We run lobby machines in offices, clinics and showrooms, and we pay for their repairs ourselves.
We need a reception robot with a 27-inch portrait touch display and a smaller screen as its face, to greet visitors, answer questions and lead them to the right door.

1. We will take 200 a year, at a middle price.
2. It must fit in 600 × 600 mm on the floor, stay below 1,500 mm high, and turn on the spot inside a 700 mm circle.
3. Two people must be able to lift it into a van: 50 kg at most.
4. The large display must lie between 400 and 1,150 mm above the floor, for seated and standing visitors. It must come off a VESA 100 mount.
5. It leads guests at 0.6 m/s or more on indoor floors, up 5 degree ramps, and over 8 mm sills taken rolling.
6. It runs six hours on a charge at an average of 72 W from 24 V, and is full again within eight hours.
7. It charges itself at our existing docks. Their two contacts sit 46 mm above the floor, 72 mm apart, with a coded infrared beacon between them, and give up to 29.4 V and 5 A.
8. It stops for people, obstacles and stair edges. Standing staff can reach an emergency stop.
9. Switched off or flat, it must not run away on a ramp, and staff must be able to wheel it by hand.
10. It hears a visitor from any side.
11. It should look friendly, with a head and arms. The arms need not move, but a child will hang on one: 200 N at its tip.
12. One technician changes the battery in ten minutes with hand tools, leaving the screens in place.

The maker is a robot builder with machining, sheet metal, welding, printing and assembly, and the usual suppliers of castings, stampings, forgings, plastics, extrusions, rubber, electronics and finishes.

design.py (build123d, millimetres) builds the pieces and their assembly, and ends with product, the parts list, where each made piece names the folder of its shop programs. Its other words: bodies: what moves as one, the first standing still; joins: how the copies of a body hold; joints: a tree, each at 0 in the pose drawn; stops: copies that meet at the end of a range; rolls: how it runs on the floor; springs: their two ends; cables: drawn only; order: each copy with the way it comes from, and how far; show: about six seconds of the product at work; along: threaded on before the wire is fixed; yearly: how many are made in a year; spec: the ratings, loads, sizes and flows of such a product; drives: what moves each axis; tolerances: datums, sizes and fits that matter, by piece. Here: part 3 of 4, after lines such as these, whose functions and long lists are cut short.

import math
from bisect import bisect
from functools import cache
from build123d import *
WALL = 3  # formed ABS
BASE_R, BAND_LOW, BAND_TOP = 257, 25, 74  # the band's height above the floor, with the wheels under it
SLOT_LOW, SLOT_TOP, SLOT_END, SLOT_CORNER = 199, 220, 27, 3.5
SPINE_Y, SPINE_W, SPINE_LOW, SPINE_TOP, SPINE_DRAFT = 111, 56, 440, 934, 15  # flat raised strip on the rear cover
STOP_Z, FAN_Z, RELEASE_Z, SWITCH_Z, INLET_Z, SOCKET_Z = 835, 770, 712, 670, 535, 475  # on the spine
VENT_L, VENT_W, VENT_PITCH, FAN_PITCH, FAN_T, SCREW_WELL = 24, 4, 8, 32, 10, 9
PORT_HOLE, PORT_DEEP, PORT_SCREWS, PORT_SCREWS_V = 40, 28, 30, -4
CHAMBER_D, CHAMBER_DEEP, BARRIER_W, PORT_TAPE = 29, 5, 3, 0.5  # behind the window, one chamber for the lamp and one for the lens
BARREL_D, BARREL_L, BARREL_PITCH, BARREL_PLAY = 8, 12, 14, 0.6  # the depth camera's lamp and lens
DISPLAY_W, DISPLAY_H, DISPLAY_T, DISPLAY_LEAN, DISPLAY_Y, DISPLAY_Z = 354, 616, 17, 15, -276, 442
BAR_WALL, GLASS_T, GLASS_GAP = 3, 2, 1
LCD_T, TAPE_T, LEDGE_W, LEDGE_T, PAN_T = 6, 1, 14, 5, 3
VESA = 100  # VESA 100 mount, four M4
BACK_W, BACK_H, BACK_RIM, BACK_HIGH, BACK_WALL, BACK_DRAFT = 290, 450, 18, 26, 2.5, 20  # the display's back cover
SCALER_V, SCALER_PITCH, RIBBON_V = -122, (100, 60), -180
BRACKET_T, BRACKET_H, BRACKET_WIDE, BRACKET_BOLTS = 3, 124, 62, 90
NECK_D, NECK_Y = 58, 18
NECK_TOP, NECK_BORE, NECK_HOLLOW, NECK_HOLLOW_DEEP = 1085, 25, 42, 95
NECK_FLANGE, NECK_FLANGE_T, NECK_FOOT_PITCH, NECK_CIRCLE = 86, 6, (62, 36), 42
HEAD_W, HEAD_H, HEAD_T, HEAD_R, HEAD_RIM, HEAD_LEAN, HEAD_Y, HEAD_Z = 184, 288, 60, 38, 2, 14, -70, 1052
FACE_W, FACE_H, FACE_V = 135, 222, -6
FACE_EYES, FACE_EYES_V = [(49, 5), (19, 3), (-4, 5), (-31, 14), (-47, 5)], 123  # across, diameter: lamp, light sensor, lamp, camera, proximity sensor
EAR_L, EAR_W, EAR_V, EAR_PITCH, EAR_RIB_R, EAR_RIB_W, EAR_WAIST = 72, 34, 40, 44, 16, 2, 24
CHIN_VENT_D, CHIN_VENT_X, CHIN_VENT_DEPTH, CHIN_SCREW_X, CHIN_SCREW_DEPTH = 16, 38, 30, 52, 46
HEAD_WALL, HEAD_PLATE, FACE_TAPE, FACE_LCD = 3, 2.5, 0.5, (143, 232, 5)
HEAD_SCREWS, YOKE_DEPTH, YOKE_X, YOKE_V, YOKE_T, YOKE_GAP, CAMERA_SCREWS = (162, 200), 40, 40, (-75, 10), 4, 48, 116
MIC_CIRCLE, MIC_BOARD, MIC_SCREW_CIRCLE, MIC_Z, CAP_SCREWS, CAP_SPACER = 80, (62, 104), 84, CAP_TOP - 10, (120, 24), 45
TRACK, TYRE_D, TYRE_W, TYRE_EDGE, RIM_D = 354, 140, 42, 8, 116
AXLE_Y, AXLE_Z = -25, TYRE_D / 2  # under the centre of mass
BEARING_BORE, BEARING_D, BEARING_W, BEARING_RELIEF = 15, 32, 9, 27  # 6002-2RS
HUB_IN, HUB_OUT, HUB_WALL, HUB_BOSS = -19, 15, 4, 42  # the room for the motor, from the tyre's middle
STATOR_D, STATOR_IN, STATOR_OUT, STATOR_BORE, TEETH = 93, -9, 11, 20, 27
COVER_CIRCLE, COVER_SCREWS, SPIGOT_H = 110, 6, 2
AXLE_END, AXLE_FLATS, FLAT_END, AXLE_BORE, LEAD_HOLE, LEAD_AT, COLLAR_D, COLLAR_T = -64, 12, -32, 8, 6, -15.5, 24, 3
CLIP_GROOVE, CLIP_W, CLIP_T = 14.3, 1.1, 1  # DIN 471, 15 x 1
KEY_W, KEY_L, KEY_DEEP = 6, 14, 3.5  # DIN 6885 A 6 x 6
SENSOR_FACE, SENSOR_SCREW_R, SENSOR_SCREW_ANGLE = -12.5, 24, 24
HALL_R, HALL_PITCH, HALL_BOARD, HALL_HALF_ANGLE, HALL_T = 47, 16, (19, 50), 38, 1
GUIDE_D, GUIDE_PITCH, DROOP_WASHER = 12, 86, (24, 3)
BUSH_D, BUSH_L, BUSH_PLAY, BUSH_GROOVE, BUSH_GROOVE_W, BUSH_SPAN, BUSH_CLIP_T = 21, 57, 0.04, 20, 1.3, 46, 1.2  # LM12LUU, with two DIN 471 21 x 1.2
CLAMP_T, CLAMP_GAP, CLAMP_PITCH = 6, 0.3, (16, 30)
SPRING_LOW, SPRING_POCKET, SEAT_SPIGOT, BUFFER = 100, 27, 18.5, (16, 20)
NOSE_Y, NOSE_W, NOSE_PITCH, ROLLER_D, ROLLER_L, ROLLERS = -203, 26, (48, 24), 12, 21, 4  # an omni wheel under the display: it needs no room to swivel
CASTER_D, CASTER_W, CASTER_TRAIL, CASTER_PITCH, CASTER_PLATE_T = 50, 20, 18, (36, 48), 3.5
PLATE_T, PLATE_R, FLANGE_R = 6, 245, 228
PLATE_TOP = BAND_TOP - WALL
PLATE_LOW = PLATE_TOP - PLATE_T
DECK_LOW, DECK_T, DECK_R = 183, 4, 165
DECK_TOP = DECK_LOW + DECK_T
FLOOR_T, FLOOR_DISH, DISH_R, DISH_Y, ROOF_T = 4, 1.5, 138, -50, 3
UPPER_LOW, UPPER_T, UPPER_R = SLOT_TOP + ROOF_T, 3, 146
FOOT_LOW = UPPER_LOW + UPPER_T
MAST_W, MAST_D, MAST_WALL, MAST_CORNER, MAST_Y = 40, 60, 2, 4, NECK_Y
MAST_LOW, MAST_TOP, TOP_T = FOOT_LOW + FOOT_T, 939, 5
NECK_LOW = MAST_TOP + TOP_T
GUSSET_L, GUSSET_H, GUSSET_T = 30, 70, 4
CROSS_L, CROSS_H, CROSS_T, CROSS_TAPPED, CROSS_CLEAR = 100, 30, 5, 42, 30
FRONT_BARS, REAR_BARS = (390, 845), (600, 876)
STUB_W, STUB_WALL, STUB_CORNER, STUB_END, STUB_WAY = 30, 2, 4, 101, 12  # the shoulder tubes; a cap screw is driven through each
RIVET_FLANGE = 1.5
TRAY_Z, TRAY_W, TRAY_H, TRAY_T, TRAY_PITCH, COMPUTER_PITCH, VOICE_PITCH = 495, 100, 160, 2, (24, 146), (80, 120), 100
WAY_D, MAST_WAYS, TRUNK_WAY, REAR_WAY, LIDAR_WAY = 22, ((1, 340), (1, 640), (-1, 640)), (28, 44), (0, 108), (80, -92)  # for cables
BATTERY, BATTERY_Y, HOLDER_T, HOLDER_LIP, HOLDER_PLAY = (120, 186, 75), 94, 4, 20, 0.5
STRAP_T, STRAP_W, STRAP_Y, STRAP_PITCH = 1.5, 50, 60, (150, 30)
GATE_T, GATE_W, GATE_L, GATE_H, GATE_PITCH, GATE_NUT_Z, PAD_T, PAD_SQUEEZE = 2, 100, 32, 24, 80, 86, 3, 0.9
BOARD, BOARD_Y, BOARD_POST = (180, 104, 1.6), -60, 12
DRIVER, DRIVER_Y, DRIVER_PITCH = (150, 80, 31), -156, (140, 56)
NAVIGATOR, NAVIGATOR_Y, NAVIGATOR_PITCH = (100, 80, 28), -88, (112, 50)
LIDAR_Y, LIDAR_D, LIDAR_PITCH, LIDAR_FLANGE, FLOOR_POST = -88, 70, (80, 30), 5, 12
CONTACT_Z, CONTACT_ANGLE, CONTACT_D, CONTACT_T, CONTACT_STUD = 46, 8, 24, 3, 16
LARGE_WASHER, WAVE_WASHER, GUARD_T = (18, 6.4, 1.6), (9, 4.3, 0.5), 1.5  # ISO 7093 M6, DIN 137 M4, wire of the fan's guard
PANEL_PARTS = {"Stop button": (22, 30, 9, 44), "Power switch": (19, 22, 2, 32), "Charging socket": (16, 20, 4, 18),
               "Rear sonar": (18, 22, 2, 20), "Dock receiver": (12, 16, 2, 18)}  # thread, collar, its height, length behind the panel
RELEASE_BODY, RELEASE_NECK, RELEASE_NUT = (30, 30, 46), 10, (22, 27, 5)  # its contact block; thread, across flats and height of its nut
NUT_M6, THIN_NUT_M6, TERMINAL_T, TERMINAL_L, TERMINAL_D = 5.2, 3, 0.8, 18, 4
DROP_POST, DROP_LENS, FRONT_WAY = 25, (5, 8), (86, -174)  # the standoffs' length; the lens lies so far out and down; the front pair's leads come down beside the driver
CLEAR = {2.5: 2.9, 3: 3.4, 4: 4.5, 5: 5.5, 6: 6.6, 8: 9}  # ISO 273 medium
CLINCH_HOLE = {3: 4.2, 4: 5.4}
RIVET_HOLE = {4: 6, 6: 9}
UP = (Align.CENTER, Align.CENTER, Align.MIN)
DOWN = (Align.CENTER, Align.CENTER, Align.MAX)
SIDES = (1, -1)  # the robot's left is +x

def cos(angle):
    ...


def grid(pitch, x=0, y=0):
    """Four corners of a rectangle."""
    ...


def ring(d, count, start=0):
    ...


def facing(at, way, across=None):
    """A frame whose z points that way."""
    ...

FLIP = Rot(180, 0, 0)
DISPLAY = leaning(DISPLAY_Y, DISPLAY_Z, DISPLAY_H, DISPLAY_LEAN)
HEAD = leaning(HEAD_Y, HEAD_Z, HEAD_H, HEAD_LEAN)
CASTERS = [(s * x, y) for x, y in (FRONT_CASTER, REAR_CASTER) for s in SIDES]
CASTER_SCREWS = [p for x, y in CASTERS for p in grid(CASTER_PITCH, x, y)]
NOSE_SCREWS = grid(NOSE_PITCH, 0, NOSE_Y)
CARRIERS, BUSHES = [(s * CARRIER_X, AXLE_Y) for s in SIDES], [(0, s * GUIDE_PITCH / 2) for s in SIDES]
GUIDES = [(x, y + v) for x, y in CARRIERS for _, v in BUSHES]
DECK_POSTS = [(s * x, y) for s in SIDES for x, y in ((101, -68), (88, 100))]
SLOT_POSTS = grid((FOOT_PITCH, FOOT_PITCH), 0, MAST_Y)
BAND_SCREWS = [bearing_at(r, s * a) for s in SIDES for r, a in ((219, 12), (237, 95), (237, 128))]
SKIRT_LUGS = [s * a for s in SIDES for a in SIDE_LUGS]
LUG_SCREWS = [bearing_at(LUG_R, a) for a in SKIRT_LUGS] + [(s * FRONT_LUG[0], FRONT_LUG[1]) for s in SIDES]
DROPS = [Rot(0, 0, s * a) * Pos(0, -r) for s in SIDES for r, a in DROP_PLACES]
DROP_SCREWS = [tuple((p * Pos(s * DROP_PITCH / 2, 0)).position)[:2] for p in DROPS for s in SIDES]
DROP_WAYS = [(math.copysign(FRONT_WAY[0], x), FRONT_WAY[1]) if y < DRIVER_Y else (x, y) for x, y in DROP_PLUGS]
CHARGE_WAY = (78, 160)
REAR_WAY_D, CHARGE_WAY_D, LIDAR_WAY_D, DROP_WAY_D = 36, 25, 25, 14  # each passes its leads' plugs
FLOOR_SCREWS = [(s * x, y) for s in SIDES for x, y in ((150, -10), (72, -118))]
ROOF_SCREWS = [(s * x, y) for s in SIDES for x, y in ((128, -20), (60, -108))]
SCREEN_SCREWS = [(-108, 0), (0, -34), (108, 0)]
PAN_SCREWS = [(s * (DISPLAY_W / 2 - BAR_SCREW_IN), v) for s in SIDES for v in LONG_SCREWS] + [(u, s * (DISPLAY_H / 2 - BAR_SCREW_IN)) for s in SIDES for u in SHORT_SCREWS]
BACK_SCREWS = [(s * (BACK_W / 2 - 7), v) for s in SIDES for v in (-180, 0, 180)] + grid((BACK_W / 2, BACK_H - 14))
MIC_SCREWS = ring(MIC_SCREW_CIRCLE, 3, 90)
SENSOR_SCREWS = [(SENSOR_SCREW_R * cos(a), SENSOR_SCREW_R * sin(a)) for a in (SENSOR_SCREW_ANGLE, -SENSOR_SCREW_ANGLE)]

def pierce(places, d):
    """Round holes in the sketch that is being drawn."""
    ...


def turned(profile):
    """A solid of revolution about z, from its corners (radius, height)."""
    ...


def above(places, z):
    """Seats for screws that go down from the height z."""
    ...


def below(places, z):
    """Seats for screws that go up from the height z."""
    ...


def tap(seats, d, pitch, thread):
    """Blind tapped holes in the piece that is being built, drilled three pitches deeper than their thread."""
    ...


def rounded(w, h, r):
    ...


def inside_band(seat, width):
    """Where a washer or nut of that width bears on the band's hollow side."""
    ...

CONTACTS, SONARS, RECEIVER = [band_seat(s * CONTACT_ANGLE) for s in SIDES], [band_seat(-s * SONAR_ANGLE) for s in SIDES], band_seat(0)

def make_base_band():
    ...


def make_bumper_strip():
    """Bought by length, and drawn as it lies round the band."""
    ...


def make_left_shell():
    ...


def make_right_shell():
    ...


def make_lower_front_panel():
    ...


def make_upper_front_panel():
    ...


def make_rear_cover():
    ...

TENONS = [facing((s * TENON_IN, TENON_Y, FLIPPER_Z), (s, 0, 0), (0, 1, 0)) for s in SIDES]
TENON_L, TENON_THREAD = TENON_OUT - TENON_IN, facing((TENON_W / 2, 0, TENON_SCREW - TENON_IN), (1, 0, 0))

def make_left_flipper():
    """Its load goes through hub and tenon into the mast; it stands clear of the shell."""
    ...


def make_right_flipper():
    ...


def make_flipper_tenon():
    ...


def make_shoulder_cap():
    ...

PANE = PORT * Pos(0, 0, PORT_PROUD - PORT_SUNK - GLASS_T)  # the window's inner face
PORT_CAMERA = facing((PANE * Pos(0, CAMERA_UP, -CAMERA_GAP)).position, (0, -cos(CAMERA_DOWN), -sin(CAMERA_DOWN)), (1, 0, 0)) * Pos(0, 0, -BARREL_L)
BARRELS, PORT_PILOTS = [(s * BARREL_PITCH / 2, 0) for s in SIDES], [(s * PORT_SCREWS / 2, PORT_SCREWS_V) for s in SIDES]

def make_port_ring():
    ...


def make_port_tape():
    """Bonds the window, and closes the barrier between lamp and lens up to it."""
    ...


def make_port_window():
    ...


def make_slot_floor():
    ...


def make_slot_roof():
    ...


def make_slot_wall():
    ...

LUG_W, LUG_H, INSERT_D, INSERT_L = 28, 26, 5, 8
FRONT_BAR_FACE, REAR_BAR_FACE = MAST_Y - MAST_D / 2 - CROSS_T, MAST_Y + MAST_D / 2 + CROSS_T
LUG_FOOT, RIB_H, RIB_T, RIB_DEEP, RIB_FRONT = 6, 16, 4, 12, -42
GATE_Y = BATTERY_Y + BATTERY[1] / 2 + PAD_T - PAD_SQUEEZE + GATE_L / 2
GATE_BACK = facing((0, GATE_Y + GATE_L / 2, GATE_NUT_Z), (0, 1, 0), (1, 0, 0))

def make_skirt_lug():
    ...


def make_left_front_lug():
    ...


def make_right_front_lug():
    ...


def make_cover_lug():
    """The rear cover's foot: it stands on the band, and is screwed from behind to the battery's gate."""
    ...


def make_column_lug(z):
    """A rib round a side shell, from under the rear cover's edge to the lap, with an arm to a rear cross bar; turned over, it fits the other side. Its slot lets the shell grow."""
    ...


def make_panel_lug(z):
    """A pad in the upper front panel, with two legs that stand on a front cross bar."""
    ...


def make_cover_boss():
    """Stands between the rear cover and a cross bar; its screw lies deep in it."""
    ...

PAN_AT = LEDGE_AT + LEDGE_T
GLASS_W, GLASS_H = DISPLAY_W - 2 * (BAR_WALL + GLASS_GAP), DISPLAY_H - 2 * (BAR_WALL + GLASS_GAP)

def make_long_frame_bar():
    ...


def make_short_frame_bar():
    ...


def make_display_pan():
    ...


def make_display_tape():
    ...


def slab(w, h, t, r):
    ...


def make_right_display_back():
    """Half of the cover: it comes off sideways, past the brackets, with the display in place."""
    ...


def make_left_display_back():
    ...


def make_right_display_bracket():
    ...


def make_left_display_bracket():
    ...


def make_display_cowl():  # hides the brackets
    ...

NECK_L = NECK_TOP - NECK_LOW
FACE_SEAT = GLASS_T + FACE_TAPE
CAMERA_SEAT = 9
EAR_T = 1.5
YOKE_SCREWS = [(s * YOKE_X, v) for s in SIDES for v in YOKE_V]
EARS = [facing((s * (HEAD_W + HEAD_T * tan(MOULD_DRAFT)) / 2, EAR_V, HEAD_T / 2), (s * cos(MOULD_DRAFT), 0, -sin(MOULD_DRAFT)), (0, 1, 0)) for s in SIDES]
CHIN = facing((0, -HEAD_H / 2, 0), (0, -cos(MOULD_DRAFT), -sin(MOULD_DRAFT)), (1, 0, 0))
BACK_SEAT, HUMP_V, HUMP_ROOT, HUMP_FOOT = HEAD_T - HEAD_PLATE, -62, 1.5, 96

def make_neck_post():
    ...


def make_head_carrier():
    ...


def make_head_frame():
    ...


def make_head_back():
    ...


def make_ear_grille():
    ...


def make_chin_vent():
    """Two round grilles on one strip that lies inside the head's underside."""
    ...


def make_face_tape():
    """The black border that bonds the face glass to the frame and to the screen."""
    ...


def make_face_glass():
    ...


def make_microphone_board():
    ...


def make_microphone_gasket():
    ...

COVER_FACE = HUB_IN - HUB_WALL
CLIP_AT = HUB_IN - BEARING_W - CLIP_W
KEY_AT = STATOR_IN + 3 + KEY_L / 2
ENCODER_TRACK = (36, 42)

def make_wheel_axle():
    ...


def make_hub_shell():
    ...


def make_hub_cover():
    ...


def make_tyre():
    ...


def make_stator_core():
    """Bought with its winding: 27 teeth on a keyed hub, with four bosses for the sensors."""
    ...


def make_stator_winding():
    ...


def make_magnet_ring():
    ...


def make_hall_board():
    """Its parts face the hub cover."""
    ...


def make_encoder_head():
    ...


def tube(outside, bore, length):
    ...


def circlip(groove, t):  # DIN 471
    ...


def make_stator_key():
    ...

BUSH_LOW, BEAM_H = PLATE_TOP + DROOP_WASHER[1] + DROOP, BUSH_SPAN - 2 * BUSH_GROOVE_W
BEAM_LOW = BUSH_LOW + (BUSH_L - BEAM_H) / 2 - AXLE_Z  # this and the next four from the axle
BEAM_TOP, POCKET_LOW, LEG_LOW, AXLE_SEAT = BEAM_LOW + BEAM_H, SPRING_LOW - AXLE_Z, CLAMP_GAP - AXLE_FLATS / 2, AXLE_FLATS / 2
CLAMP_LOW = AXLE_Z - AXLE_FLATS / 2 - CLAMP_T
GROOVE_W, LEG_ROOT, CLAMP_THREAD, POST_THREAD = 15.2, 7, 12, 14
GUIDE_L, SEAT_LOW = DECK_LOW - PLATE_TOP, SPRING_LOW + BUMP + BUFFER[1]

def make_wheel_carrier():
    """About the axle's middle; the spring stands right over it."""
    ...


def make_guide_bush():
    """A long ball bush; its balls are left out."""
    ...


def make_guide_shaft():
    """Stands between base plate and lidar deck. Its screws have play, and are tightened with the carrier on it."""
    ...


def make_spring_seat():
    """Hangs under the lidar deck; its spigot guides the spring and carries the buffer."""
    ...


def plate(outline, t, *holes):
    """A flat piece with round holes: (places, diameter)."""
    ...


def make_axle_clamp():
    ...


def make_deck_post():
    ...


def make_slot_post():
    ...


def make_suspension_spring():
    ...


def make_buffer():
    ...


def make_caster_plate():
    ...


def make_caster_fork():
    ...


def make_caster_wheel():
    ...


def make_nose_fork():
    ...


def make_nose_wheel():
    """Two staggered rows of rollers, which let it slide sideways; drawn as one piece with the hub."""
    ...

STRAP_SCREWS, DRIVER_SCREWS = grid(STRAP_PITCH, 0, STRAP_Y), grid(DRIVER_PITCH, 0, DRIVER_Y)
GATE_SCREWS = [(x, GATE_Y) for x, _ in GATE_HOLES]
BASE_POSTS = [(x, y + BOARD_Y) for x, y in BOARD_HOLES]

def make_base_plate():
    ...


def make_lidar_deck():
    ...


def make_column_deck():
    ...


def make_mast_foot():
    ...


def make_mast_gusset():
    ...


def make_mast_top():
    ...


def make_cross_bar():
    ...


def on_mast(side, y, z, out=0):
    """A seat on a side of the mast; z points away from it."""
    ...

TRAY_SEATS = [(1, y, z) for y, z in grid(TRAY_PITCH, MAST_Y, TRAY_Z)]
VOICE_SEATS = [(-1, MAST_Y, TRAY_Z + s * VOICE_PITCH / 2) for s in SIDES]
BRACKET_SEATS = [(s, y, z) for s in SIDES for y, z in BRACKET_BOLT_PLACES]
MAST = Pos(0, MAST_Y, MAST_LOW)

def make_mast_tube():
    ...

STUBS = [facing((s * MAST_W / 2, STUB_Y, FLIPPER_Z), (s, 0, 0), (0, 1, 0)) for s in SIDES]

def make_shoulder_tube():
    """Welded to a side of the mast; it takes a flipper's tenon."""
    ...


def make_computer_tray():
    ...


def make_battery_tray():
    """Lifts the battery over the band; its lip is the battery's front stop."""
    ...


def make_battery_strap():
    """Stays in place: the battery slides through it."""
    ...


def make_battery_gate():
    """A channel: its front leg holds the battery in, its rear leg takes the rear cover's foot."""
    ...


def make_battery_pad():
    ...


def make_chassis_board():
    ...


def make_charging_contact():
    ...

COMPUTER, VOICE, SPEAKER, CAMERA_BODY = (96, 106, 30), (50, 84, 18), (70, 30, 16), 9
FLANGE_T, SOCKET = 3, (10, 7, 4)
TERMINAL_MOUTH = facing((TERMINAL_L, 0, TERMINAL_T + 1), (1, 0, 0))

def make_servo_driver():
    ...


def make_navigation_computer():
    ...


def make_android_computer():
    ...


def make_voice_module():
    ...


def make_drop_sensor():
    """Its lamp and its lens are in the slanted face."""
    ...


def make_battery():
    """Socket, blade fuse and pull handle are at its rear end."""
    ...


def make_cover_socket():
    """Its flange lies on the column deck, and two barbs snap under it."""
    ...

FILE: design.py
@cache
def make_lidar():
    r, window, top = LIDAR_D / 2, SLOT_LOW + 1 - DECK_TOP, UPPER_LOW - 1 - DECK_TOP
    with BuildPart() as lidar:
        add(plate(rounded(LIDAR_PITCH[0] + 8, LIDAR_PITCH[1] + 8, 4), LIDAR_FLANGE, (grid(LIDAR_PITCH), CLEAR[3])))
        add(turned([(0, 0), (r, 0), (r, window), (r - 3, window), (r - 5, top - 2), (r - 7, top), (0, top)]))
    return lidar.part


@cache
def make_port_camera():
    """Lamp and lens have a barrel each."""
    with BuildPart() as camera:
        add(plate(rounded(PORT_SCREWS + 7, 16, 2), BOARD[2], (PORT_PILOTS, 2.5)).moved(Pos(0, 0, -BOARD[2])))
        Box(22, 14, CAMERA_BODY, align=DOWN)
        with Locations(*BARRELS):
            Cylinder(BARREL_D / 2, BARREL_L, align=UP)
    return camera.part


@cache
def make_face_camera():
    """Camera, two infrared lamps, light and proximity sensor on one strip."""
    with BuildPart() as camera:
        add(plate(rounded(CAMERA_SCREWS + 7, 17, 2), BOARD[2], ([(s * CAMERA_SCREWS / 2, 0) for s in SIDES], 2.5)))
        for x, d in FACE_EYES:
            with Locations((x, 0)):
                Cylinder(d / 2, CAMERA_SEAT - 1, align=DOWN)
        with Locations((FACE_EYES[3][0], 0, 1 - CAMERA_SEAT)):
            Cylinder(3.5, 2, mode=Mode.SUBTRACT)
        Box(14, 8, 6, align=UP)
    return camera.part


@cache
def make_lcd_controller():
    with BuildPart() as board:
        add(plate(rounded(SCALER_PITCH[0] + 10, SCALER_PITCH[1] + 10, 3), BOARD[2], (grid(SCALER_PITCH), 3.2)))
        for x, y, size in ((0, 0, (28, 28, 10)), (0, 29, (30, 12, 8)), (0, -30, (36, 8, 6)), (34, 0, (14, 24, 9))):
            with Locations((x, y)):
                Box(*size, align=UP)
    return board.part


@cache
def make_speaker():
    with BuildPart() as speaker:
        extrude(rounded(*SPEAKER[:2], 5), SPEAKER[2])
        with GridLocations(EAR_PITCH - 4, 0, 2, 1):
            Cone(9, 3, 3, align=UP, mode=Mode.SUBTRACT)
    return speaker.part


@cache
def make_fan():
    with BuildPart() as fan:
        add(plate(rounded(40, 40, 4), FAN_T, (grid((FAN_PITCH, FAN_PITCH)), CLEAR[3]), ([(0, 0)], 38)))
        Cylinder(10, 9, align=UP)
        with PolarLocations(0, 2):
            Box(39, 2, 1.5, align=UP, rotation=(0, 0, 45))
        with Locations((0, 0, 5)):
            with PolarLocations(14, 7):
                Box(9, 8, 0.8, rotation=(40, 0, 0))
    return fan.part


@cache
def make_ring_terminal():
    with BuildPart() as terminal:
        with BuildSketch():
            Circle(5.5)
            Rectangle(TERMINAL_L, TERMINAL_D - 1, align=(Align.MIN, Align.CENTER))
            Circle(LARGE_WASHER[1] / 2, mode=Mode.SUBTRACT)
        extrude(amount=TERMINAL_T)
        with Locations(TERMINAL_MOUTH):
            Cylinder(TERMINAL_D / 2, 9, align=DOWN)
    return terminal.part


@cache
def make_fan_guard():
    corners = grid((FAN_PITCH, FAN_PITCH))
    with BuildPart() as guard:
        with BuildSketch():
            for r in (18, 12, 6):
                Circle(r)
                Circle(r - GUARD_T, mode=Mode.SUBTRACT)
            with PolarLocations(0, 2, 45, 180):
                Rectangle(math.hypot(FAN_PITCH, FAN_PITCH), GUARD_T)
            with Locations(*corners):
                Circle(3.4)
            pierce(corners, CLEAR[3])
        extrude(amount=GUARD_T)
    return guard.part


@cache
def panel_part(name):
    d, collar, high, length = PANEL_PARTS[name]
    return turned([(0, -length), (d / 2 - 1.5, -length), (d / 2 - 1.5, -14), (d / 2, -14), (d / 2, 0), (collar / 2, 0), (collar / 2, high - 1), (collar / 2 - 1, high), (d / 2 - 2, high), (d / 2 - 2, high - 1), (0, high - 1)])


@cache
def make_release_switch():
    """Goes in from inside, and its nut from outside; the key is taken out."""
    with BuildPart() as switch:
        extrude(rounded(*RELEASE_BODY[:2], 3), -RELEASE_BODY[2])
        Cylinder(RELEASE_NUT[0] / 2, RELEASE_NECK, align=UP)
        with Locations((0, 0, RELEASE_NECK)):
            Box(2, 8, RELEASE_NECK, align=DOWN, mode=Mode.SUBTRACT)
    return switch.part


@cache
def make_stop_mushroom():
    return turned([(0, 0), (8.5, 0), (8.5, 7), (20, 8), (20, 13), (15, 17), (0, 19)])


@cache
def grommet(d, t):
    """For a hole of diameter d in a wall t thick."""
    r = d / 2
    return turned([(r - 3, 2), (r + 3, 2), (r + 3, 0), (r, 0), (r, -t), (r + 1, -t), (r, -t - 2), (r - 3, -t - 2)])


@cache
def make_axle_grommet():
    return turned([(2.8, -1.5), (5.5, -1.5), (5.5, 0), (AXLE_BORE / 2, 0), (AXLE_BORE / 2, 6), (2.8, 6)])


# ---------------------------------------------------------------- standard parts
def hex_socket(across_flats, top, depth):
    with BuildSketch(Plane.XY.offset(top)) as socket:
        RegularPolygon(across_flats / 2, 6, major_radius=False)
    return Solid.extrude(socket.sketch.face(), (0, 0, -depth))


def shank(d, length):
    tip = min(0.12 * d, 0.6)
    return [(0, -length), (d / 2 - tip, -length), (d / 2, tip - length), (d / 2, 0)]


@cache
def cap_screw(d, length):  # ISO 4762
    head, key = {5: (8.5, 4), 6: (10, 5), 8: (13, 6)}[d]
    with BuildPart() as screw:
        add(turned([*shank(d, length), (head / 2, 0), (head / 2, 0.9 * d), (head / 2 - 0.1 * d, d), (0, d)]))
        add(hex_socket(key, d, 0.55 * d), mode=Mode.SUBTRACT)
    return screw.part


@cache
def button_screw(d, length):  # ISO 7380
    head, key, high = {3: (5.7, 2, 1.65), 4: (7.6, 2.5, 2.2), 5: (9.5, 3, 2.75)}[d]
    with BuildPart() as screw:
        add(turned([*shank(d, length), (head / 2, 0), (head / 2, 0.15 * high), (0.4 * head, 0.6 * high), (0.22 * head, high), (0, high)]))
        add(hex_socket(key, high, 0.6 * high), mode=Mode.SUBTRACT)
    return screw.part


@cache
def make_drop_post():
    """A hexagon standoff, with its stud upward."""
    with BuildPart() as post:
        with BuildSketch():
            RegularPolygon(5.5 / 2, 6, major_radius=False)
        extrude(amount=-DROP_POST)
        add(turned([*shank(3, PLATE_T), (0, 0)]).moved(FLIP))
        tap([Pos(0, 0, -DROP_POST) * FLIP], 3, 0.5, 8)
    return post.part


@cache
def tapping_screw(d, length):
    head, high = 1.9 * d, 0.83 * d
    with BuildPart() as screw:
        add(turned([(0, -length), (0.1 * d, -length), (d / 2, 0.8 * d - length), (d / 2, 0), (head / 2, 0), (head / 2, 0.55 * high), (0.33 * head, high), (0, high)]))
        with Locations((0, 0, high)):
            with PolarLocations(0, 2, angular_range=180):
                Box(d, 0.22 * d, 0.5 * high, align=DOWN, mode=Mode.SUBTRACT)
    return screw.part


@cache
def nut(d, across_flats, high):
    with BuildPart() as piece:
        with BuildSketch():
            RegularPolygon(across_flats / 2, 6, major_radius=False)
            Circle(d / 2, mode=Mode.SUBTRACT)
        extrude(amount=high)
    return piece.part


@cache
def clinch_nut(d):
    body, high = {3: (6.3, 1.5), 4: (7.9, 2)}[d]
    return turned([(d / 2, -0.9), (CLINCH_HOLE[d] / 2, -0.9), (CLINCH_HOLE[d] / 2, 0), (body / 2, 0), (body / 2, high), (d / 2, high)])


RIVET_L = {4: 9, 6: 13}


@cache
def rivet_nut(d):
    r = RIVET_HOLE[d] / 2
    return turned([(d / 2, -RIVET_L[d]), (r, -RIVET_L[d]), (r, 0), (r + 2, 0), (r + 2, RIVET_FLANGE), (d / 2, RIVET_FLANGE)])


@cache
def make_insert():
    return turned([(2, 0), (INSERT_D / 2, 0), (INSERT_D / 2, -INSERT_L), (2, -INSERT_L)])


# ---------------------------------------------------------------- places
def from_behind(x, y, z):
    return facing((x, y, z), (0, 1, 0), (1, 0, 0))


WHEELS = [facing((s * TRACK / 2, AXLE_Y, AXLE_Z), (s, 0, 0), (0, 0, 1)) for s in SIDES]
SENSOR_SEATS = [Rot(0, 0, a) * Pos(0, 0, SENSOR_FACE) * FLIP for a in (0, 180)]
NECK = Pos(0, NECK_Y, NECK_LOW)
BOARD_LOW, DROP_TOP = PLATE_LOW + BOARD_POST, PLATE_LOW - DROP_POST
BATTERY_LOW = PLATE_TOP + HOLDER_T
TRAY = on_mast(1, MAST_Y, TRAY_Z, RIVET_FLANGE)
DRIVER_PLACE, NAVIGATOR_PLACE = Pos(0, DRIVER_Y, PLATE_TOP), Pos(0, NAVIGATOR_Y, DECK_LOW) * FLIP
COMPUTER_PLACE, VOICE_PLACE = TRAY * Pos(0, 0, TRAY_T), on_mast(-1, MAST_Y, TRAY_Z, RIVET_FLANGE)
MIC_PLACE = Pos(0, NECK_Y, MIC_Z) * Rot(0, 180, 0)
FACE_LCD_PLACE = HEAD * Pos(0, FACE_V, FACE_SEAT)
FAN = facing((0, SPINE_Y - WALL, FAN_Z), (0, -1, 0), (1, 0, 0))
PANEL_Z = dict(zip(PANEL_PARTS, (STOP_Z, SWITCH_Z, SOCKET_Z)))
PANEL_NUT = {name: from_behind(0, SPINE_Y - WALL, z) * FLIP for name, z in PANEL_Z.items()}
RELEASE = from_behind(0, SPINE_Y - WALL, RELEASE_Z)
SCALER_POST = 8
CONTACT_BACKS = [inside_band(seat, LARGE_WASHER[0]) for seat in CONTACTS]
SONAR_NUT, RECEIVER_NUT = (18, 22, 4), (12, 15, 4)  # thread, across flats, height
TERMINALS = [back * Pos(0, 0, LARGE_WASHER[2] + NUT_M6) * Rot(0, 0, a) for back, a in zip(CONTACT_BACKS, (180, 0))]
ANTENNAS = [HEAD * Pos(s * 66, 40, BACK_SEAT - 0.5) for s in SIDES]
COLUMN_LUGS = [Location(), Rot(0, 180, 0)]

if __name__ == "__main__":
    assembly = Compound(children=[
        # chassis
        Pos(0, 0, PLATE_LOW) * make_base_plate(),  # Base plate-1
        *[p * tube(CLINCH_HOLE[3], 3, BOARD_POST) for p in above(BASE_POSTS, PLATE_LOW)],  # Board standoff
        *[p * make_caster_plate() for p in above(CASTERS, 0)],  # Caster plate
        *[p * make_caster_fork() for p in above(CASTERS, 0)],  # Caster fork
        *[facing((x, y + CASTER_TRAIL, CASTER_D / 2), (1, 0, 0)) * make_caster_wheel() for x, y in CASTERS],  # Caster wheel
        Pos(0, NOSE_Y) * make_nose_fork(),  # Nose fork-1
        facing((0, NOSE_Y, CASTER_D / 2), (1, 0, 0), (0, 0, 1)) * make_nose_wheel(),  # Nose wheel-1
        *[p * button_screw(5, 8) for p in below(CASTER_SCREWS + NOSE_SCREWS, PLATE_LOW - CASTER_PLATE_T)],  # Caster screw, thread lock
        *[p * make_drop_post() for p in above(DROP_SCREWS, PLATE_LOW)],  # Drop sensor post
        *[p * Pos(0, 0, DROP_TOP) * FLIP * make_drop_sensor() for p in DROPS],  # Drop sensor
        *[p * button_screw(3, 8) for p in below(DROP_SCREWS, DROP_TOP - FLANGE_T)],  # Drop sensor screw
        Location() * make_base_band(),  # Base band-1
        Location() * make_bumper_strip(),  # Bumper strip-1
        *[p * tube(*WAVE_WASHER) for p in above(BAND_SCREWS, BAND_TOP) + above(DRIVER_SCREWS, PLATE_TOP + FLANGE_T)],  # Spring washer
        *[p * button_screw(4, 8) for p in above(BAND_SCREWS, BAND_TOP + WAVE_WASHER[2])],  # Band screw
        *[p * make_charging_contact() for p in CONTACTS],  # Charging contact
        *[p * tube(*LARGE_WASHER) for p in CONTACT_BACKS],  # Contact washer
        *[p * Pos(0, 0, LARGE_WASHER[2]) * nut(6, 10, NUT_M6) for p in CONTACT_BACKS],  # Contact nut
        *[p * make_ring_terminal() for p in TERMINALS],  # Ring terminal
        *[p * Pos(0, 0, TERMINAL_T) * nut(6, 10, THIN_NUT_M6) for p in TERMINALS],  # Terminal nut
        *[p * panel_part("Rear sonar") for p in SONARS],  # Rear sonar
        *[inside_band(p, SONAR_NUT[1] / cos(30)) * nut(*SONAR_NUT) for p in SONARS],  # Sonar nut
        RECEIVER * panel_part("Dock receiver"),  # Dock receiver-1
        inside_band(RECEIVER, RECEIVER_NUT[1] / cos(30)) * nut(*RECEIVER_NUT),  # Receiver nut-1
        Pos(*CHARGE_WAY, PLATE_TOP) * grommet(CHARGE_WAY_D, PLATE_T),  # Dock grommet-1
        *[p * grommet(DROP_WAY_D, PLATE_T) for p in above(DROP_WAYS, PLATE_TOP)],  # Sensor grommet
        # suspension
        *[p * make_guide_shaft() for p in above(GUIDES, PLATE_TOP)],  # Guide shaft
        *[p * cap_screw(6, 16) for p in below(GUIDES, PLATE_LOW) + above(GUIDES, DECK_TOP)],  # Guide screw, thread lock
        *[p * tube(DROOP_WASHER[0], GUIDE_D, DROOP_WASHER[1]) for p in above(GUIDES, PLATE_TOP)],  # Droop washer
        *[p * make_wheel_carrier() for p in above(CARRIERS, AXLE_Z)],  # Wheel carrier
        *[p * make_guide_bush() for p in above(GUIDES, BUSH_LOW)],  # Guide bush
        *[Pos(x, y, AXLE_Z + z) * circlip(BUSH_GROOVE, BUSH_CLIP_T) for x, y in GUIDES for z in (BEAM_TOP, BEAM_LOW - BUSH_CLIP_T)],  # Bush circlip
        *[p * make_axle_clamp() for p in above(CARRIERS, CLAMP_LOW)],  # Axle clamp
        *[p * cap_screw(5, 16) for x, y in CARRIERS for p in below(grid(CLAMP_PITCH, x, y), CLAMP_LOW)],  # Clamp screw, thread lock
        *[p * make_suspension_spring() for p in above(CARRIERS, SPRING_LOW)],  # Suspension spring
        *[p * make_spring_seat() for p in above(CARRIERS, SEAT_LOW)],  # Spring seat
        *[p * make_buffer() for p in above(CARRIERS, SEAT_LOW)],  # Rubber buffer
        # hub motors
        *[w * make_wheel_axle() for w in WHEELS],  # Wheel axle
        *[w * facing((STATOR_BORE / 2 - KEY_DEEP, 0, KEY_AT), (1, 0, 0), (0, 0, 1)) * make_stator_key() for w in WHEELS],  # Stator key
        *[w * facing((4, 0, LEAD_AT), (1, 0, 0)) * tube(LEAD_HOLE, LEAD_HOLE - 0.6, 6.5) for w in WHEELS],  # Lead sleeve
        *[w * Pos(0, 0, AXLE_END) * make_axle_grommet() for w in WHEELS],  # Axle grommet
        *[w * make_stator_core() for w in WHEELS],  # Wheel stator
        *[w * make_stator_winding() for w in WHEELS],  # Stator winding
        *[w * SENSOR_SEATS[0] * make_hall_board() for w in WHEELS],  # Hall board
        *[w * SENSOR_SEATS[1] * make_encoder_head() for w in WHEELS],  # Encoder head
        *[w * seat * p * button_screw(3, 6) for w in WHEELS for seat in SENSOR_SEATS for p in above(SENSOR_SCREWS, HALL_T)],  # Sensor screw, nylon patch
        *[w * Pos(0, 0, CLIP_AT + CLIP_W - CLIP_T) * circlip(CLIP_GROOVE, CLIP_T) for w in WHEELS],  # Circlip
        *[w * Pos(0, 0, z) * tube(20.4, BEARING_BORE, BEARING_W) for w in WHEELS for z in (HUB_OUT, HUB_IN - BEARING_W)],  # Bearing inner ring
        *[w * Pos(0, 0, z) * tube(BEARING_D, 21, BEARING_W) for w in WHEELS for z in (HUB_OUT, HUB_IN - BEARING_W)],  # Bearing outer ring
        *[w * make_hub_shell() for w in WHEELS],  # Hub shell
        *[w * make_magnet_ring() for w in WHEELS],  # Wheel rotor
        *[w * make_hub_cover() for w in WHEELS],  # Hub cover
        *[w * Pos(0, 0, HUB_IN) * tube(2 * ENCODER_TRACK[1], 2 * ENCODER_TRACK[0], 1.5) for w in WHEELS],  # Encoder ring
        *[w * p * button_screw(3, 10) for w in WHEELS for p in below(ring(COVER_CIRCLE, COVER_SCREWS), COVER_FACE)],  # Hub screw, thread lock
        *[w * make_tyre() for w in WHEELS],  # Tyre
        # supply and control
        Pos(0, BATTERY_Y, PLATE_TOP) * make_battery_tray(),  # Battery tray-1
        Pos(0, BATTERY_Y, BATTERY_LOW) * make_battery(),  # Battery-1
        Pos(0, STRAP_Y, BATTERY_LOW) * make_battery_strap(),  # Battery strap-1
        *[p * button_screw(5, 12) for p in above(STRAP_SCREWS, BATTERY_LOW + STRAP_T)],  # Strap screw
        Pos(0, GATE_Y, PLATE_TOP) * make_battery_gate(),  # Battery gate-1
        GATE_BACK * Pos(0, 0, -GATE_L) * FLIP * make_battery_pad(),  # Battery pad-1
        GATE_BACK * Pos(0, 0, -GATE_T) * FLIP * clinch_nut(4),  # Gate nut-1
        *[p * button_screw(5, 8) for p in above(GATE_SCREWS, PLATE_TOP + GATE_T)],  # Gate screw
        Pos(0, BOARD_Y, BOARD_LOW) * make_chassis_board(),  # Chassis board-1
        *[p * button_screw(3, 6) for p in above(BASE_POSTS, BOARD_LOW + BOARD[2])],  # Board screw
        DRIVER_PLACE * make_servo_driver(),  # Servo driver-1
        *[p * button_screw(4, 8) for p in above(DRIVER_SCREWS, PLATE_TOP + FLANGE_T + WAVE_WASHER[2])],  # Driver screw
        # lidar deck and slot
        *[p * make_deck_post() for p in above(DECK_POSTS, PLATE_TOP)],  # Deck post
        *[p * cap_screw(6, 16) for p in below(DECK_POSTS, PLATE_LOW) + above(DECK_POSTS, DECK_TOP)],  # Post screw
        Pos(0, 0, DECK_LOW) * make_lidar_deck(),  # Lidar deck-1
        *[p * cap_screw(6, 16) for p in above(CARRIERS, DECK_TOP)],  # Seat screw
        NAVIGATOR_PLACE * make_navigation_computer(),  # Navigation computer-1
        *[p * button_screw(4, 8) for p in below(grid(NAVIGATOR_PITCH, 0, NAVIGATOR_Y), DECK_LOW - DECK_T)],  # Navigator screw
        Pos(0, LIDAR_Y, DECK_TOP) * make_lidar(),  # Lidar-1
        *[p * button_screw(3, 8) for p in above(grid(LIDAR_PITCH, 0, LIDAR_Y), DECK_TOP + LIDAR_FLANGE)],  # Lidar screw
        Pos(*LIDAR_WAY, DECK_TOP) * grommet(LIDAR_WAY_D, DECK_T),  # Lidar grommet-1
        Pos(*REAR_WAY, DECK_TOP) * grommet(REAR_WAY_D, DECK_T),  # Lower deck grommet-1
        *[p * tube(CLINCH_HOLE[3], 3, FLOOR_POST) for p in above(FLOOR_SCREWS, DECK_LOW)],  # Floor standoff
        Pos(0, 0, SLOT_LOW - FLOOR_T) * make_slot_floor(),  # Slot floor-1
        *[Pos(x, y, SLOT_LOW - FLOOR_DISH * (math.hypot(x, y - DISH_Y) < DISH_R)) * button_screw(3, 8) for x, y in FLOOR_SCREWS],  # Floor screw
        Location() * make_slot_wall(),  # Slot wall-1
        *[p * button_screw(4, 8) for p in above(SCREEN_SCREWS, DECK_TOP + 4)],  # Wall screw
        *[p * make_slot_post() for p in above(SLOT_POSTS, DECK_TOP)],  # Slot post
        *[p * cap_screw(8, 20) for p in below(SLOT_POSTS, DECK_LOW) + above(SLOT_POSTS, MAST_LOW)],  # Mast screw
        Pos(0, 0, UPPER_LOW) * make_column_deck(),  # Column deck-1
        Pos(*REAR_WAY, FOOT_LOW) * make_cover_socket(),  # Cover socket-1
        Pos(0, 0, SLOT_TOP) * make_slot_roof(),  # Slot roof-1
        *[p * button_screw(3, 6) for p in below(ROOF_SCREWS, SLOT_TOP)],  # Roof screw
        # mast
        MAST * make_mast_tube(),  # Mast tube-1
        Pos(0, MAST_Y, FOOT_LOW) * make_mast_foot(),  # Mast foot-1
        *[MAST * Rot(0, 0, a) * Pos(half / 2, GUSSET_T / 2) * Rot(90, 0, 0) * make_mast_gusset() for a, half in ((0, MAST_W), (90, MAST_D), (180, MAST_W), (270, MAST_D))],  # Mast gusset
        Pos(0, MAST_Y, MAST_TOP) * make_mast_top(),  # Mast top-1
        *[from_behind(0, y, z) * make_cross_bar() for y, bars in ((FRONT_BAR_FACE, FRONT_BARS), (REAR_BAR_FACE - CROSS_T, REAR_BARS)) for z in bars],  # Cross bar
        *[p * make_shoulder_tube() for p in STUBS],  # Shoulder tube
        *[on_mast(*seat) * rivet_nut(4) for seat in TRAY_SEATS + VOICE_SEATS],  # Rivet nut M4
        *[on_mast(*seat) * rivet_nut(6) for seat in BRACKET_SEATS],  # Rivet nut M6
        *[on_mast(s, MAST_Y, z) * grommet(WAY_D, MAST_WALL) for s, z in MAST_WAYS],  # Grommet
        TRAY * make_computer_tray(),  # Computer tray-1
        *[TRAY * p * clinch_nut(4) for p in below(grid(COMPUTER_PITCH), 0)],  # Tray nut
        *[on_mast(*seat, RIVET_FLANGE + TRAY_T) * button_screw(4, 10) for seat in TRAY_SEATS + VOICE_SEATS],  # Tray screw
        COMPUTER_PLACE * make_android_computer(),  # Android computer-1
        *[TRAY * p * button_screw(4, 8) for p in above(grid(COMPUTER_PITCH), TRAY_T + FLANGE_T)],  # Computer screw
        VOICE_PLACE * make_voice_module(),  # Voice module-1
        # shells
        Location() * make_lower_front_panel(),  # Lower front panel-1
        Location() * make_left_front_lug(),  # Left front lug-1
        Location() * make_right_front_lug(),  # Right front lug-1
        Location() * make_upper_front_panel(),  # Upper front panel-1
        Location() * make_panel_lug(FRONT_BARS[0]),  # Lower panel lug-1
        Location() * make_panel_lug(FRONT_BARS[1]),  # Upper panel lug-1
        *[from_behind(s * CROSS_CLEAR, FRONT_BAR_FACE, z) * make_insert() for z in FRONT_BARS for s in SIDES],  # Panel insert
        *[from_behind(s * CROSS_CLEAR, FRONT_BAR_FACE + CROSS_T, z) * button_screw(4, 10) for z in FRONT_BARS for s in SIDES],  # Panel screw
        Location() * make_port_ring(),  # Port ring-1
        PANE * Pos(0, 0, -PORT_TAPE) * make_port_tape(),  # Port tape-1
        PANE * make_port_window(),  # Port window-1
        PORT_CAMERA * make_port_camera(),  # Port camera-1
        *[PORT_CAMERA * p * tapping_screw(2.2, 6.5) for p in below(PORT_PILOTS, -BOARD[2])],  # Port screw
        Location() * make_display_cowl(),  # Display cowl-1
        Location() * make_left_shell(),  # Left shell-1
        Location() * make_right_shell(),  # Right shell-1
        *[Rot(0, 0, a) * make_skirt_lug() for a in SKIRT_LUGS],  # Skirt lug
        *[p * make_insert() for p in below(LUG_SCREWS, BAND_TOP)],  # Lug insert
        *[p * button_screw(4, 16) for p in below(LUG_SCREWS, PLATE_LOW)],  # Lug screw
        *[Pos(0, 0, REAR_BARS[0]) * p * make_column_lug(REAR_BARS[0]) for p in COLUMN_LUGS],  # Waist lug
        *[Pos(0, 0, REAR_BARS[1]) * p * make_column_lug(REAR_BARS[1]) for p in COLUMN_LUGS],  # Shoulder lug
        *[from_behind(x, REAR_BAR_FACE + LUG_FOOT, z) * button_screw(4, 10) for x in (CROSS_TAPPED, -CROSS_TAPPED, 0) for z in REAR_BARS],  # Shell screw
        Location() * make_left_flipper(),  # Left flipper-1
        Location() * make_right_flipper(),  # Right flipper-1

        *[p * make_flipper_tenon() for p in TENONS],  # Flipper tenon
        *[p * TENON_THREAD * Pos(0, 0, STUB_WALL) * button_screw(4, 10) for p in TENONS],  # Flipper screw
        Location() * make_rear_cover(),  # Rear cover-1
        *[from_behind(0, REAR_BAR_FACE, z) * make_cover_boss() for z in REAR_BARS],  # Cover boss
        Location() * make_cover_lug(),  # Cover lug-1
        GATE_BACK * Pos(0, 0, LUG_FOOT) * button_screw(4, 12),  # Cover screw-1
        from_behind(0, SPINE_Y, STOP_Z) * panel_part("Stop button"),  # Stop button-1
        from_behind(0, SPINE_Y + PANEL_PARTS["Stop button"][2] - 1, STOP_Z) * make_stop_mushroom(),  # Stop button head-1
        PANEL_NUT["Stop button"] * nut(22, 27, 5),  # Stop button nut-1
        RELEASE * make_release_switch(),  # Brake release-1
        RELEASE * Pos(0, 0, WALL) * nut(*RELEASE_NUT),  # Release nut-1
        from_behind(0, SPINE_Y, SWITCH_Z) * panel_part("Power switch"),  # Power switch-1
        PANEL_NUT["Power switch"] * nut(19, 22, 4),  # Switch nut-1
        from_behind(0, SPINE_Y, SOCKET_Z) * panel_part("Charging socket"),  # Charging socket-1
        PANEL_NUT["Charging socket"] * nut(16, 19, 4),  # Socket nut-1
        FAN * make_fan(),  # Fan-1
        FAN * Pos(0, 0, FAN_T) * make_fan_guard(),  # Fan guard-1
        *[FAN * p * button_screw(3, 20) for p in below(grid((FAN_PITCH, FAN_PITCH)), -WALL)],  # Fan screw
        *[FAN * p * nut(3, 5.5, 4) for p in above(grid((FAN_PITCH, FAN_PITCH)), FAN_T + GUARD_T)],  # Fan nut
        # display
        *[DISPLAY * Rot(0, 0, s * 90) * Pos(0, -DISPLAY_W / 2) * make_long_frame_bar() for s in SIDES],  # Long frame bar
        *[DISPLAY * Rot(0, 0, a) * Pos(0, -DISPLAY_H / 2) * make_short_frame_bar() for a in (180, 0)],  # Short frame bar
        DISPLAY * slab(GLASS_W, GLASS_H, GLASS_T, 1),  # Display glass-1
        DISPLAY * Pos(0, 0, GLASS_T) * slab(GLASS_W, GLASS_H, LCD_T, 1),  # Display LCD-1
        DISPLAY * Pos(0, 0, GLASS_T + LCD_T) * make_display_tape(),  # Display tape-1
        DISPLAY * Pos(0, 0, PAN_AT) * make_display_pan(),  # Display pan-1
        *[DISPLAY * p * button_screw(3, 8) for p in above(PAN_SCREWS, DISPLAY_T)],  # Pan screw
        *[DISPLAY * p * clinch_nut(4) for p in below(grid((VESA, VESA)), PAN_AT)],  # Mount nut
        *[DISPLAY * p * clinch_nut(3) for p in below(BACK_SCREWS, PAN_AT)],  # Back nut
        *[DISPLAY * p * tube(CLINCH_HOLE[3], 3, SCALER_POST) for p in above(grid(SCALER_PITCH, 0, SCALER_V), PAN_AT)],  # Controller standoff
        DISPLAY * Pos(0, SCALER_V, PAN_AT + SCALER_POST) * make_lcd_controller(),  # LCD controller-1
        *[DISPLAY * p * button_screw(3, 6) for p in above(grid(SCALER_PITCH, 0, SCALER_V), PAN_AT + SCALER_POST + BOARD[2])],  # Controller screw
        DISPLAY * Pos(0, 0, DISPLAY_T) * make_left_display_bracket(),  # Left display bracket-1
        DISPLAY * Pos(0, 0, DISPLAY_T) * make_right_display_bracket(),  # Right display bracket-1
        *[DISPLAY * p * button_screw(4, 8) for p in above(grid((VESA, VESA)), DISPLAY_T + BRACKET_T)],  # Mount screw
        DISPLAY * Pos(0, 0, DISPLAY_T) * make_left_display_back(),  # Left display back-1
        DISPLAY * Pos(0, 0, DISPLAY_T) * make_right_display_back(),  # Right display back-1
        *[DISPLAY * p * button_screw(3, 8) for p in above(BACK_SCREWS, DISPLAY_T + BACK_WALL)],  # Back screw
        *[on_mast(*seat, RIVET_FLANGE + BRACKET_T) * cap_screw(6, 16) for seat in BRACKET_SEATS],  # Bracket screw
        # neck and head
        NECK * make_neck_post(),  # Neck post-1
        *[NECK * p * cap_screw(5, 12) for p in above(grid(NECK_FOOT_PITCH), NECK_FLANGE_T) + above(ring(NECK_CIRCLE, 4, 45), NECK_L + YOKE_T)],  # Neck screw
        Location() * make_shoulder_cap(),  # Shoulder cap-1
        *[NECK * p * tube(8, 4.2, CAP_SPACER) for p in above(grid(CAP_SCREWS), 0)],  # Cap spacer
        *[Pos(0, NECK_Y) * p * tapping_screw(3.5, 60) for p in below(grid(CAP_SCREWS), MAST_TOP)],  # Cap screw
        Pos(0, NECK_Y, MIC_Z) * make_microphone_gasket(),  # Microphone gasket-1
        MIC_PLACE * make_microphone_board(),  # Microphone board-1
        *[Pos(0, NECK_Y) * p * tapping_screw(2.2, 6.5) for p in below(MIC_SCREWS, MIC_Z - BOARD[2])],  # Microphone screw
        Pos(0, NECK_Y, NECK_TOP) * make_head_carrier(),  # Head carrier-1
        HEAD * make_head_frame(),  # Head frame-1
        *[HEAD * p * tapping_screw(3.5, 13) for p in above(YOKE_SCREWS, YOKE_DEPTH + YOKE_T)],  # Carrier screw
        FACE_LCD_PLACE * slab(*FACE_LCD, 1),  # Face LCD-1
        HEAD * Pos(0, 0, GLASS_T) * make_face_tape(),  # Face tape-1
        HEAD * make_face_glass(),  # Face glass-1
        HEAD * Pos(0, FACE_EYES_V, CAMERA_SEAT) * make_face_camera(),  # Face camera-1
        *[HEAD * Pos(s * CAMERA_SCREWS / 2, FACE_EYES_V, CAMERA_SEAT + BOARD[2]) * tapping_screw(2.2, 6.5) for s in SIDES],  # Camera screw
        *[HEAD * ear * Pos(0, 0, -EAR_T) * make_ear_grille() for ear in EARS],  # Ear grille
        *[HEAD * ear * Pos(0, 0, -HEAD_WALL) * FLIP * make_speaker() for ear in EARS],  # Speaker
        HEAD * CHIN * Pos(0, 0, -HEAD_WALL) * make_chin_vent(),  # Chin vent-1
        *[HEAD * CHIN * Pos(s * CHIN_SCREW_X, CHIN_SCREW_DEPTH) * tapping_screw(2.9, 9.5) for s in SIDES],  # Chin screw
        HEAD * make_head_back(),  # Head back-1
        *[p * slab(14, 60, 0.5, 1) for p in ANTENNAS],  # Antenna
        *[HEAD * p * tapping_screw(2.9, 9.5) for p in above(grid(HEAD_SCREWS), HEAD_T)],  # Head screw
    ])


# ---------------------------------------------------------------- the product
def copies(name, first, last=None):
    """Copies first to last of a piece; with one number, that many from the first."""
    return [f"{name}-{k}" for k in (range(1, first + 1) if last is None else range(first, last + 1))]


def of_side(side, name, count=1):
    """The copies of a piece that belong to the left (1) or the right (2) side."""
    return copies(name, (side - 1) * count + 1, side * count)


def put(what, way=None, travel=40):
    step = {"put": [what] if isinstance(what, str) else what}
    return step if way is None else {**step, "from": [round(v, 5) for v in way], "travel": travel}


def group(name, *steps):
    return {"group": name, "steps": list(steps)}


def axis_of(frame, way=1):
    return tuple((frame * Pos(0, 0, way)).position - frame.position)


def thread(male, d, pitch, start, end):
    return {"male": male, "d": d, "pitch": pitch, "from": list(start), "to": list(end)}


def made(material, finish, **more):
    return {"material": material, "finish": finish, **more}


def unit(name, finish, grams, material="ABS", **more):
    return {"bought": name, "finish": finish, "material": material, "grams": grams, **more}


STEEL, ALUMINIUM, SHEET_ALUMINIUM, TURNING_STEEL = "mild steel S235", "aluminium 6061-T6", "aluminium 5052-H32", "free-cutting steel 11SMnPb30"
SILVER, BRIGHT, PEWTER, CHARCOAL, BLACK, POWDER, NYLON = "#a6a7a8 paint", "#d4d6d7 paint", "#8e8e8e paint", "#464646 paint", "#1a1a1a plastic", "#33363a paint", "#e8e6df plastic"

MADE = {
    "Base band": made("ABS", CHARCOAL), "Left shell": made("ABS", SILVER), "Right shell": made("ABS", SILVER), "Rear cover": made("ABS", SILVER),
    "Lower front panel": made("ABS", BRIGHT), "Upper front panel": made("ABS", BRIGHT), "Left display back": made("ABS", CHARCOAL), "Right display back": made("ABS", CHARCOAL),
    "Slot floor": made("ABS", "#6e6e6e plastic"), "Slot roof": made("ABS", "#3c3c3c plastic"), "Slot wall": made("PA12", "#505050 paint"),
    "Left flipper": made("PA12", "#f0f0f0 paint"), "Right flipper": made("PA12", "#f0f0f0 paint"), "Shoulder cap": made("ABS", SILVER),
    "Port ring": made("PA12", BRIGHT, inside=BLACK), "Port window": made("acrylic", "#6a6a6a plastic"), "Display cowl": made("PA12", CHARCOAL),
    "Skirt lug": made("PA12", NYLON), "Left front lug": made("PA12", NYLON), "Right front lug": made("PA12", NYLON), "Waist lug": made("PA12", NYLON), "Shoulder lug": made("PA12", NYLON),
    "Lower panel lug": made("PA12", NYLON), "Upper panel lug": made("PA12", NYLON), "Cover boss": made("PA12", NYLON), "Cover lug": made("PA12", NYLON),
    "Head frame": made("ABS", PEWTER), "Head back": made("ABS", PEWTER), "Ear grille": made("PA12", "#5c5c5c paint"), "Chin vent": made("PA12", CHARCOAL),
    "Face tape": made("foam", "#262626 plastic"), "Port tape": made("foam", BLACK), "Display tape": made("foam", BLACK), "Microphone gasket": made("foam", BLACK), "Battery pad": made("foam", BLACK),
    "Head carrier": made(STEEL, "zinc steel"), "Neck post": made(ALUMINIUM, "aluminium"),
    "Long frame bar": made("aluminium 6063-T6", "#3a3a3a paint"), "Short frame bar": made("aluminium 6063-T6", "#3a3a3a paint"), "Display pan": made(SHEET_ALUMINIUM, POWDER),
    "Left display bracket": made(STEEL, POWDER), "Right display bracket": made(STEEL, POWDER), "Computer tray": made(SHEET_ALUMINIUM, "aluminium"),
    "Base plate": made(STEEL, POWDER), "Lidar deck": made(STEEL, POWDER), "Column deck": made(STEEL, POWDER), "Deck post": made(TURNING_STEEL, "zinc steel"), "Slot post": made(TURNING_STEEL, "zinc steel"),
    "Mast tube": made(STEEL, POWDER), "Mast foot": made(STEEL, POWDER), "Mast gusset": made(STEEL, POWDER), "Mast top": made(STEEL, POWDER), "Cross bar": made(STEEL, POWDER), "Shoulder tube": made(STEEL, POWDER),
    "Flipper tenon": made(STEEL, "zinc steel"), "Battery tray": made(STEEL, "zinc steel"), "Battery strap": made(STEEL, "zinc steel"), "Battery gate": made(STEEL, "zinc steel"),
    "Charging contact": made("brass C360", "nickel", threads=[thread(True, 6, 1, (0, 0, -CONTACT_STUD), (0, 0, -2))]),
    "Wheel carrier": made(ALUMINIUM, "aluminium"), "Axle clamp": made(STEEL, "zinc steel"),
    "Suspension spring": made("spring steel", "steel"), "Spring seat": made(ALUMINIUM, "aluminium"),
    "Wheel axle": made("steel C45", "blackened steel"), "Hub shell": made(ALUMINIUM, "aluminium"), "Hub cover": made(ALUMINIUM, "aluminium"), "Tyre": made("rubber NR", "black rubber"),
    "Chassis board": made("FR4", "green plastic"), "Microphone board": made("FR4", "green plastic"), "Hall board": made("FR4", "green plastic"),
}

STANDARD = {
    "ISO7380 M3x6": ["Sensor screw, nylon patch", "Board screw", "Roof screw", "Controller screw"], "ISO7380 M3x8": ["Lidar screw", "Floor screw", "Pan screw", "Back screw", "Drop sensor screw"],
    "ISO7380 M3x10": ["Hub screw, thread lock"], "ISO7380 M3x20": ["Fan screw"], "DIN137 M4": ["Spring washer"], "ISO10511 M3": ["Fan nut"], "ISO4032 M6": ["Contact nut"], "ISO4035 M6": ["Terminal nut"],
    "ISO7380 M4x8": ["Band screw", "Driver screw", "Navigator screw", "Wall screw", "Computer screw", "Mount screw"], "ISO7380 M4x10": ["Tray screw", "Panel screw", "Shell screw", "Flipper screw"], "ISO7380 M4x12": ["Cover screw"], "ISO7380 M4x16": ["Lug screw"],
    "ISO7380 M5x8": ["Caster screw, thread lock", "Gate screw"], "ISO7380 M5x12": ["Strap screw"], "ISO4762 M5x12": ["Neck screw"], "ISO4762 M5x16": ["Clamp screw, thread lock"],
    "ISO4762 M6x16": ["Seat screw", "Post screw", "Bracket screw", "Guide screw, thread lock"], "ISO4762 M8x20": ["Mast screw"],
    "TAPPING 2.2x6.5": ["Port screw", "Microphone screw", "Camera screw"], "TAPPING 2.9x9.5": ["Chin screw", "Head screw"], "TAPPING 3.5x13": ["Carrier screw"], "TAPPING 3.5x60": ["Cap screw"],
    "STANDOFF M3x12": ["Board standoff", "Floor standoff"], "STANDOFF M3x8": ["Controller standoff"], "CLINCH M3": ["Back nut"], "CLINCH M4": ["Tray nut", "Mount nut", "Gate nut"],
    "INSERT M4x8": ["Panel insert", "Lug insert"], "BEARING 6002": ["Bearing inner ring", "Bearing outer ring"],
}

MOTOR = "frameless outer-rotor brushless motor 24 V 100 W, 4 N m, 27 slots, 30 poles"
ENCODER = "magnetic ring encoder, 1024 lines, 5 V"
CASTER = "swivel caster 50 mm with ball race, polyurethane tread, 40 kg"
NOSE = "fixed caster with a 50 mm omni wheel, polyurethane rollers, 30 kg"
MAIN_SCREEN = "27 inch LCD 1920 x 1080 with bonded toughened touch glass, 12 V 22 W"
STOP = "emergency stop button 22 mm, latching, two NC contacts, 24 V"


def panel_thread(name, male):
    d = PANEL_PARTS[name][0]
    return [thread(True, d, 1, (0, 0, 0), (0, 0, -14)) if male else thread(False, d, 1, (0, 0, 0), (0, 0, 5 if d > 20 else 4))]


UNITS = {
    "Wheel stator": unit(MOTOR, "steel", 520, "steel", threads=[thread(False, 3, 0.5, (s * x, y, SENSOR_FACE), (s * x, y, SENSOR_FACE + 7)) for s in SIDES for x, y in SENSOR_SCREWS]),
    "Stator winding": unit(MOTOR, "copper", 230, "copper"), "Wheel rotor": unit(MOTOR, "steel", 250, "steel"),
    "Encoder head": unit(ENCODER, BLACK, 4), "Encoder ring": unit(ENCODER, "#4a3c34 plastic", 8),
    "Stator key": unit("parallel key DIN 6885 A 6 x 6 x 14", "steel", 4, "steel"), "Circlip": unit("circlip DIN 471 15 x 1", "blackened steel", 0.7, "spring steel"),
    "Cap spacer": unit("nylon spacer 8 x 4.2 x 45", NYLON, 1.9, "PA6"),
    "Guide shaft": unit("hardened and ground linear shaft 12 g6 x 112, tapped M6 at both ends", "steel", 93, "steel",
                        threads=[thread(False, 6, 1, (0, 0, z), (0, 0, abs(z - POST_THREAD))) for z in (0, GUIDE_L)]),
    "Guide bush": unit("linear ball bush LM12LUU, 12 x 21 x 57, sealed", "steel", 80, "steel"), "Bush circlip": unit("circlip DIN 471 21 x 1.2", "blackened steel", 1.4, "spring steel"),
    "Droop washer": unit("rubber washer 12 x 24 x 3", "black rubber", 1.3, "rubber"),
    "Nose fork": unit(NOSE, "blackened steel", 95, "steel"), "Nose wheel": unit(NOSE, "#55585c plastic", 50, "PA6"),
    "Drop sensor post": unit("hexagon standoff M3 x 25, male and female", "nickel", 5, "brass",
                             threads=[thread(True, 3, 0.5, (0, 0, 0), (0, 0, PLATE_T)), thread(False, 3, 0.5, (0, 0, -DROP_POST), (0, 0, 8 - DROP_POST))]),
    "Bumper strip": unit("self-adhesive contact strip 49 x 3, rubber-covered, closes at 20 N, with 8.2 kohm end resistor, cut to length", "#464646 plastic", 230, "rubber"),
    "Rubber buffer": unit("rubber buffer 16 x 20 with M5 stud", "black rubber", 8, "rubber", threads=[thread(True, 5, 0.8, (0, 0, 0), (0, 0, 10))]),
    "Caster plate": unit(CASTER, "zinc steel", 75, "steel"), "Caster fork": unit(CASTER, "zinc steel", 75, "steel"), "Caster wheel": unit(CASTER, "#55585c plastic", 45, "PA6"),
    "Battery": unit("lithium-ion battery 24 V 25 Ah of 35 cells 21700, with protection board, thermistor, 25 A blade fuse and XT60 socket", "#2456a6 plastic", 3000),
    "Servo driver": unit("two-channel brushless servo driver 24 V, 2 x 15 A, CAN, quick-stop input", "#202020 paint", 420, "aluminium"),
    "Navigation computer": unit("navigation computer with IMU, 12 V 8 W", "aluminium", 280, "aluminium"),
    "Android computer": unit("Android computer with Wi-Fi, 12 V 10 W", "aluminium", 330, "aluminium"),
    "Voice module": unit("voice module with echo cancelling and 2 x 5 W amplifier, 12 V 3 W", "#202020 paint", 90, "aluminium"),
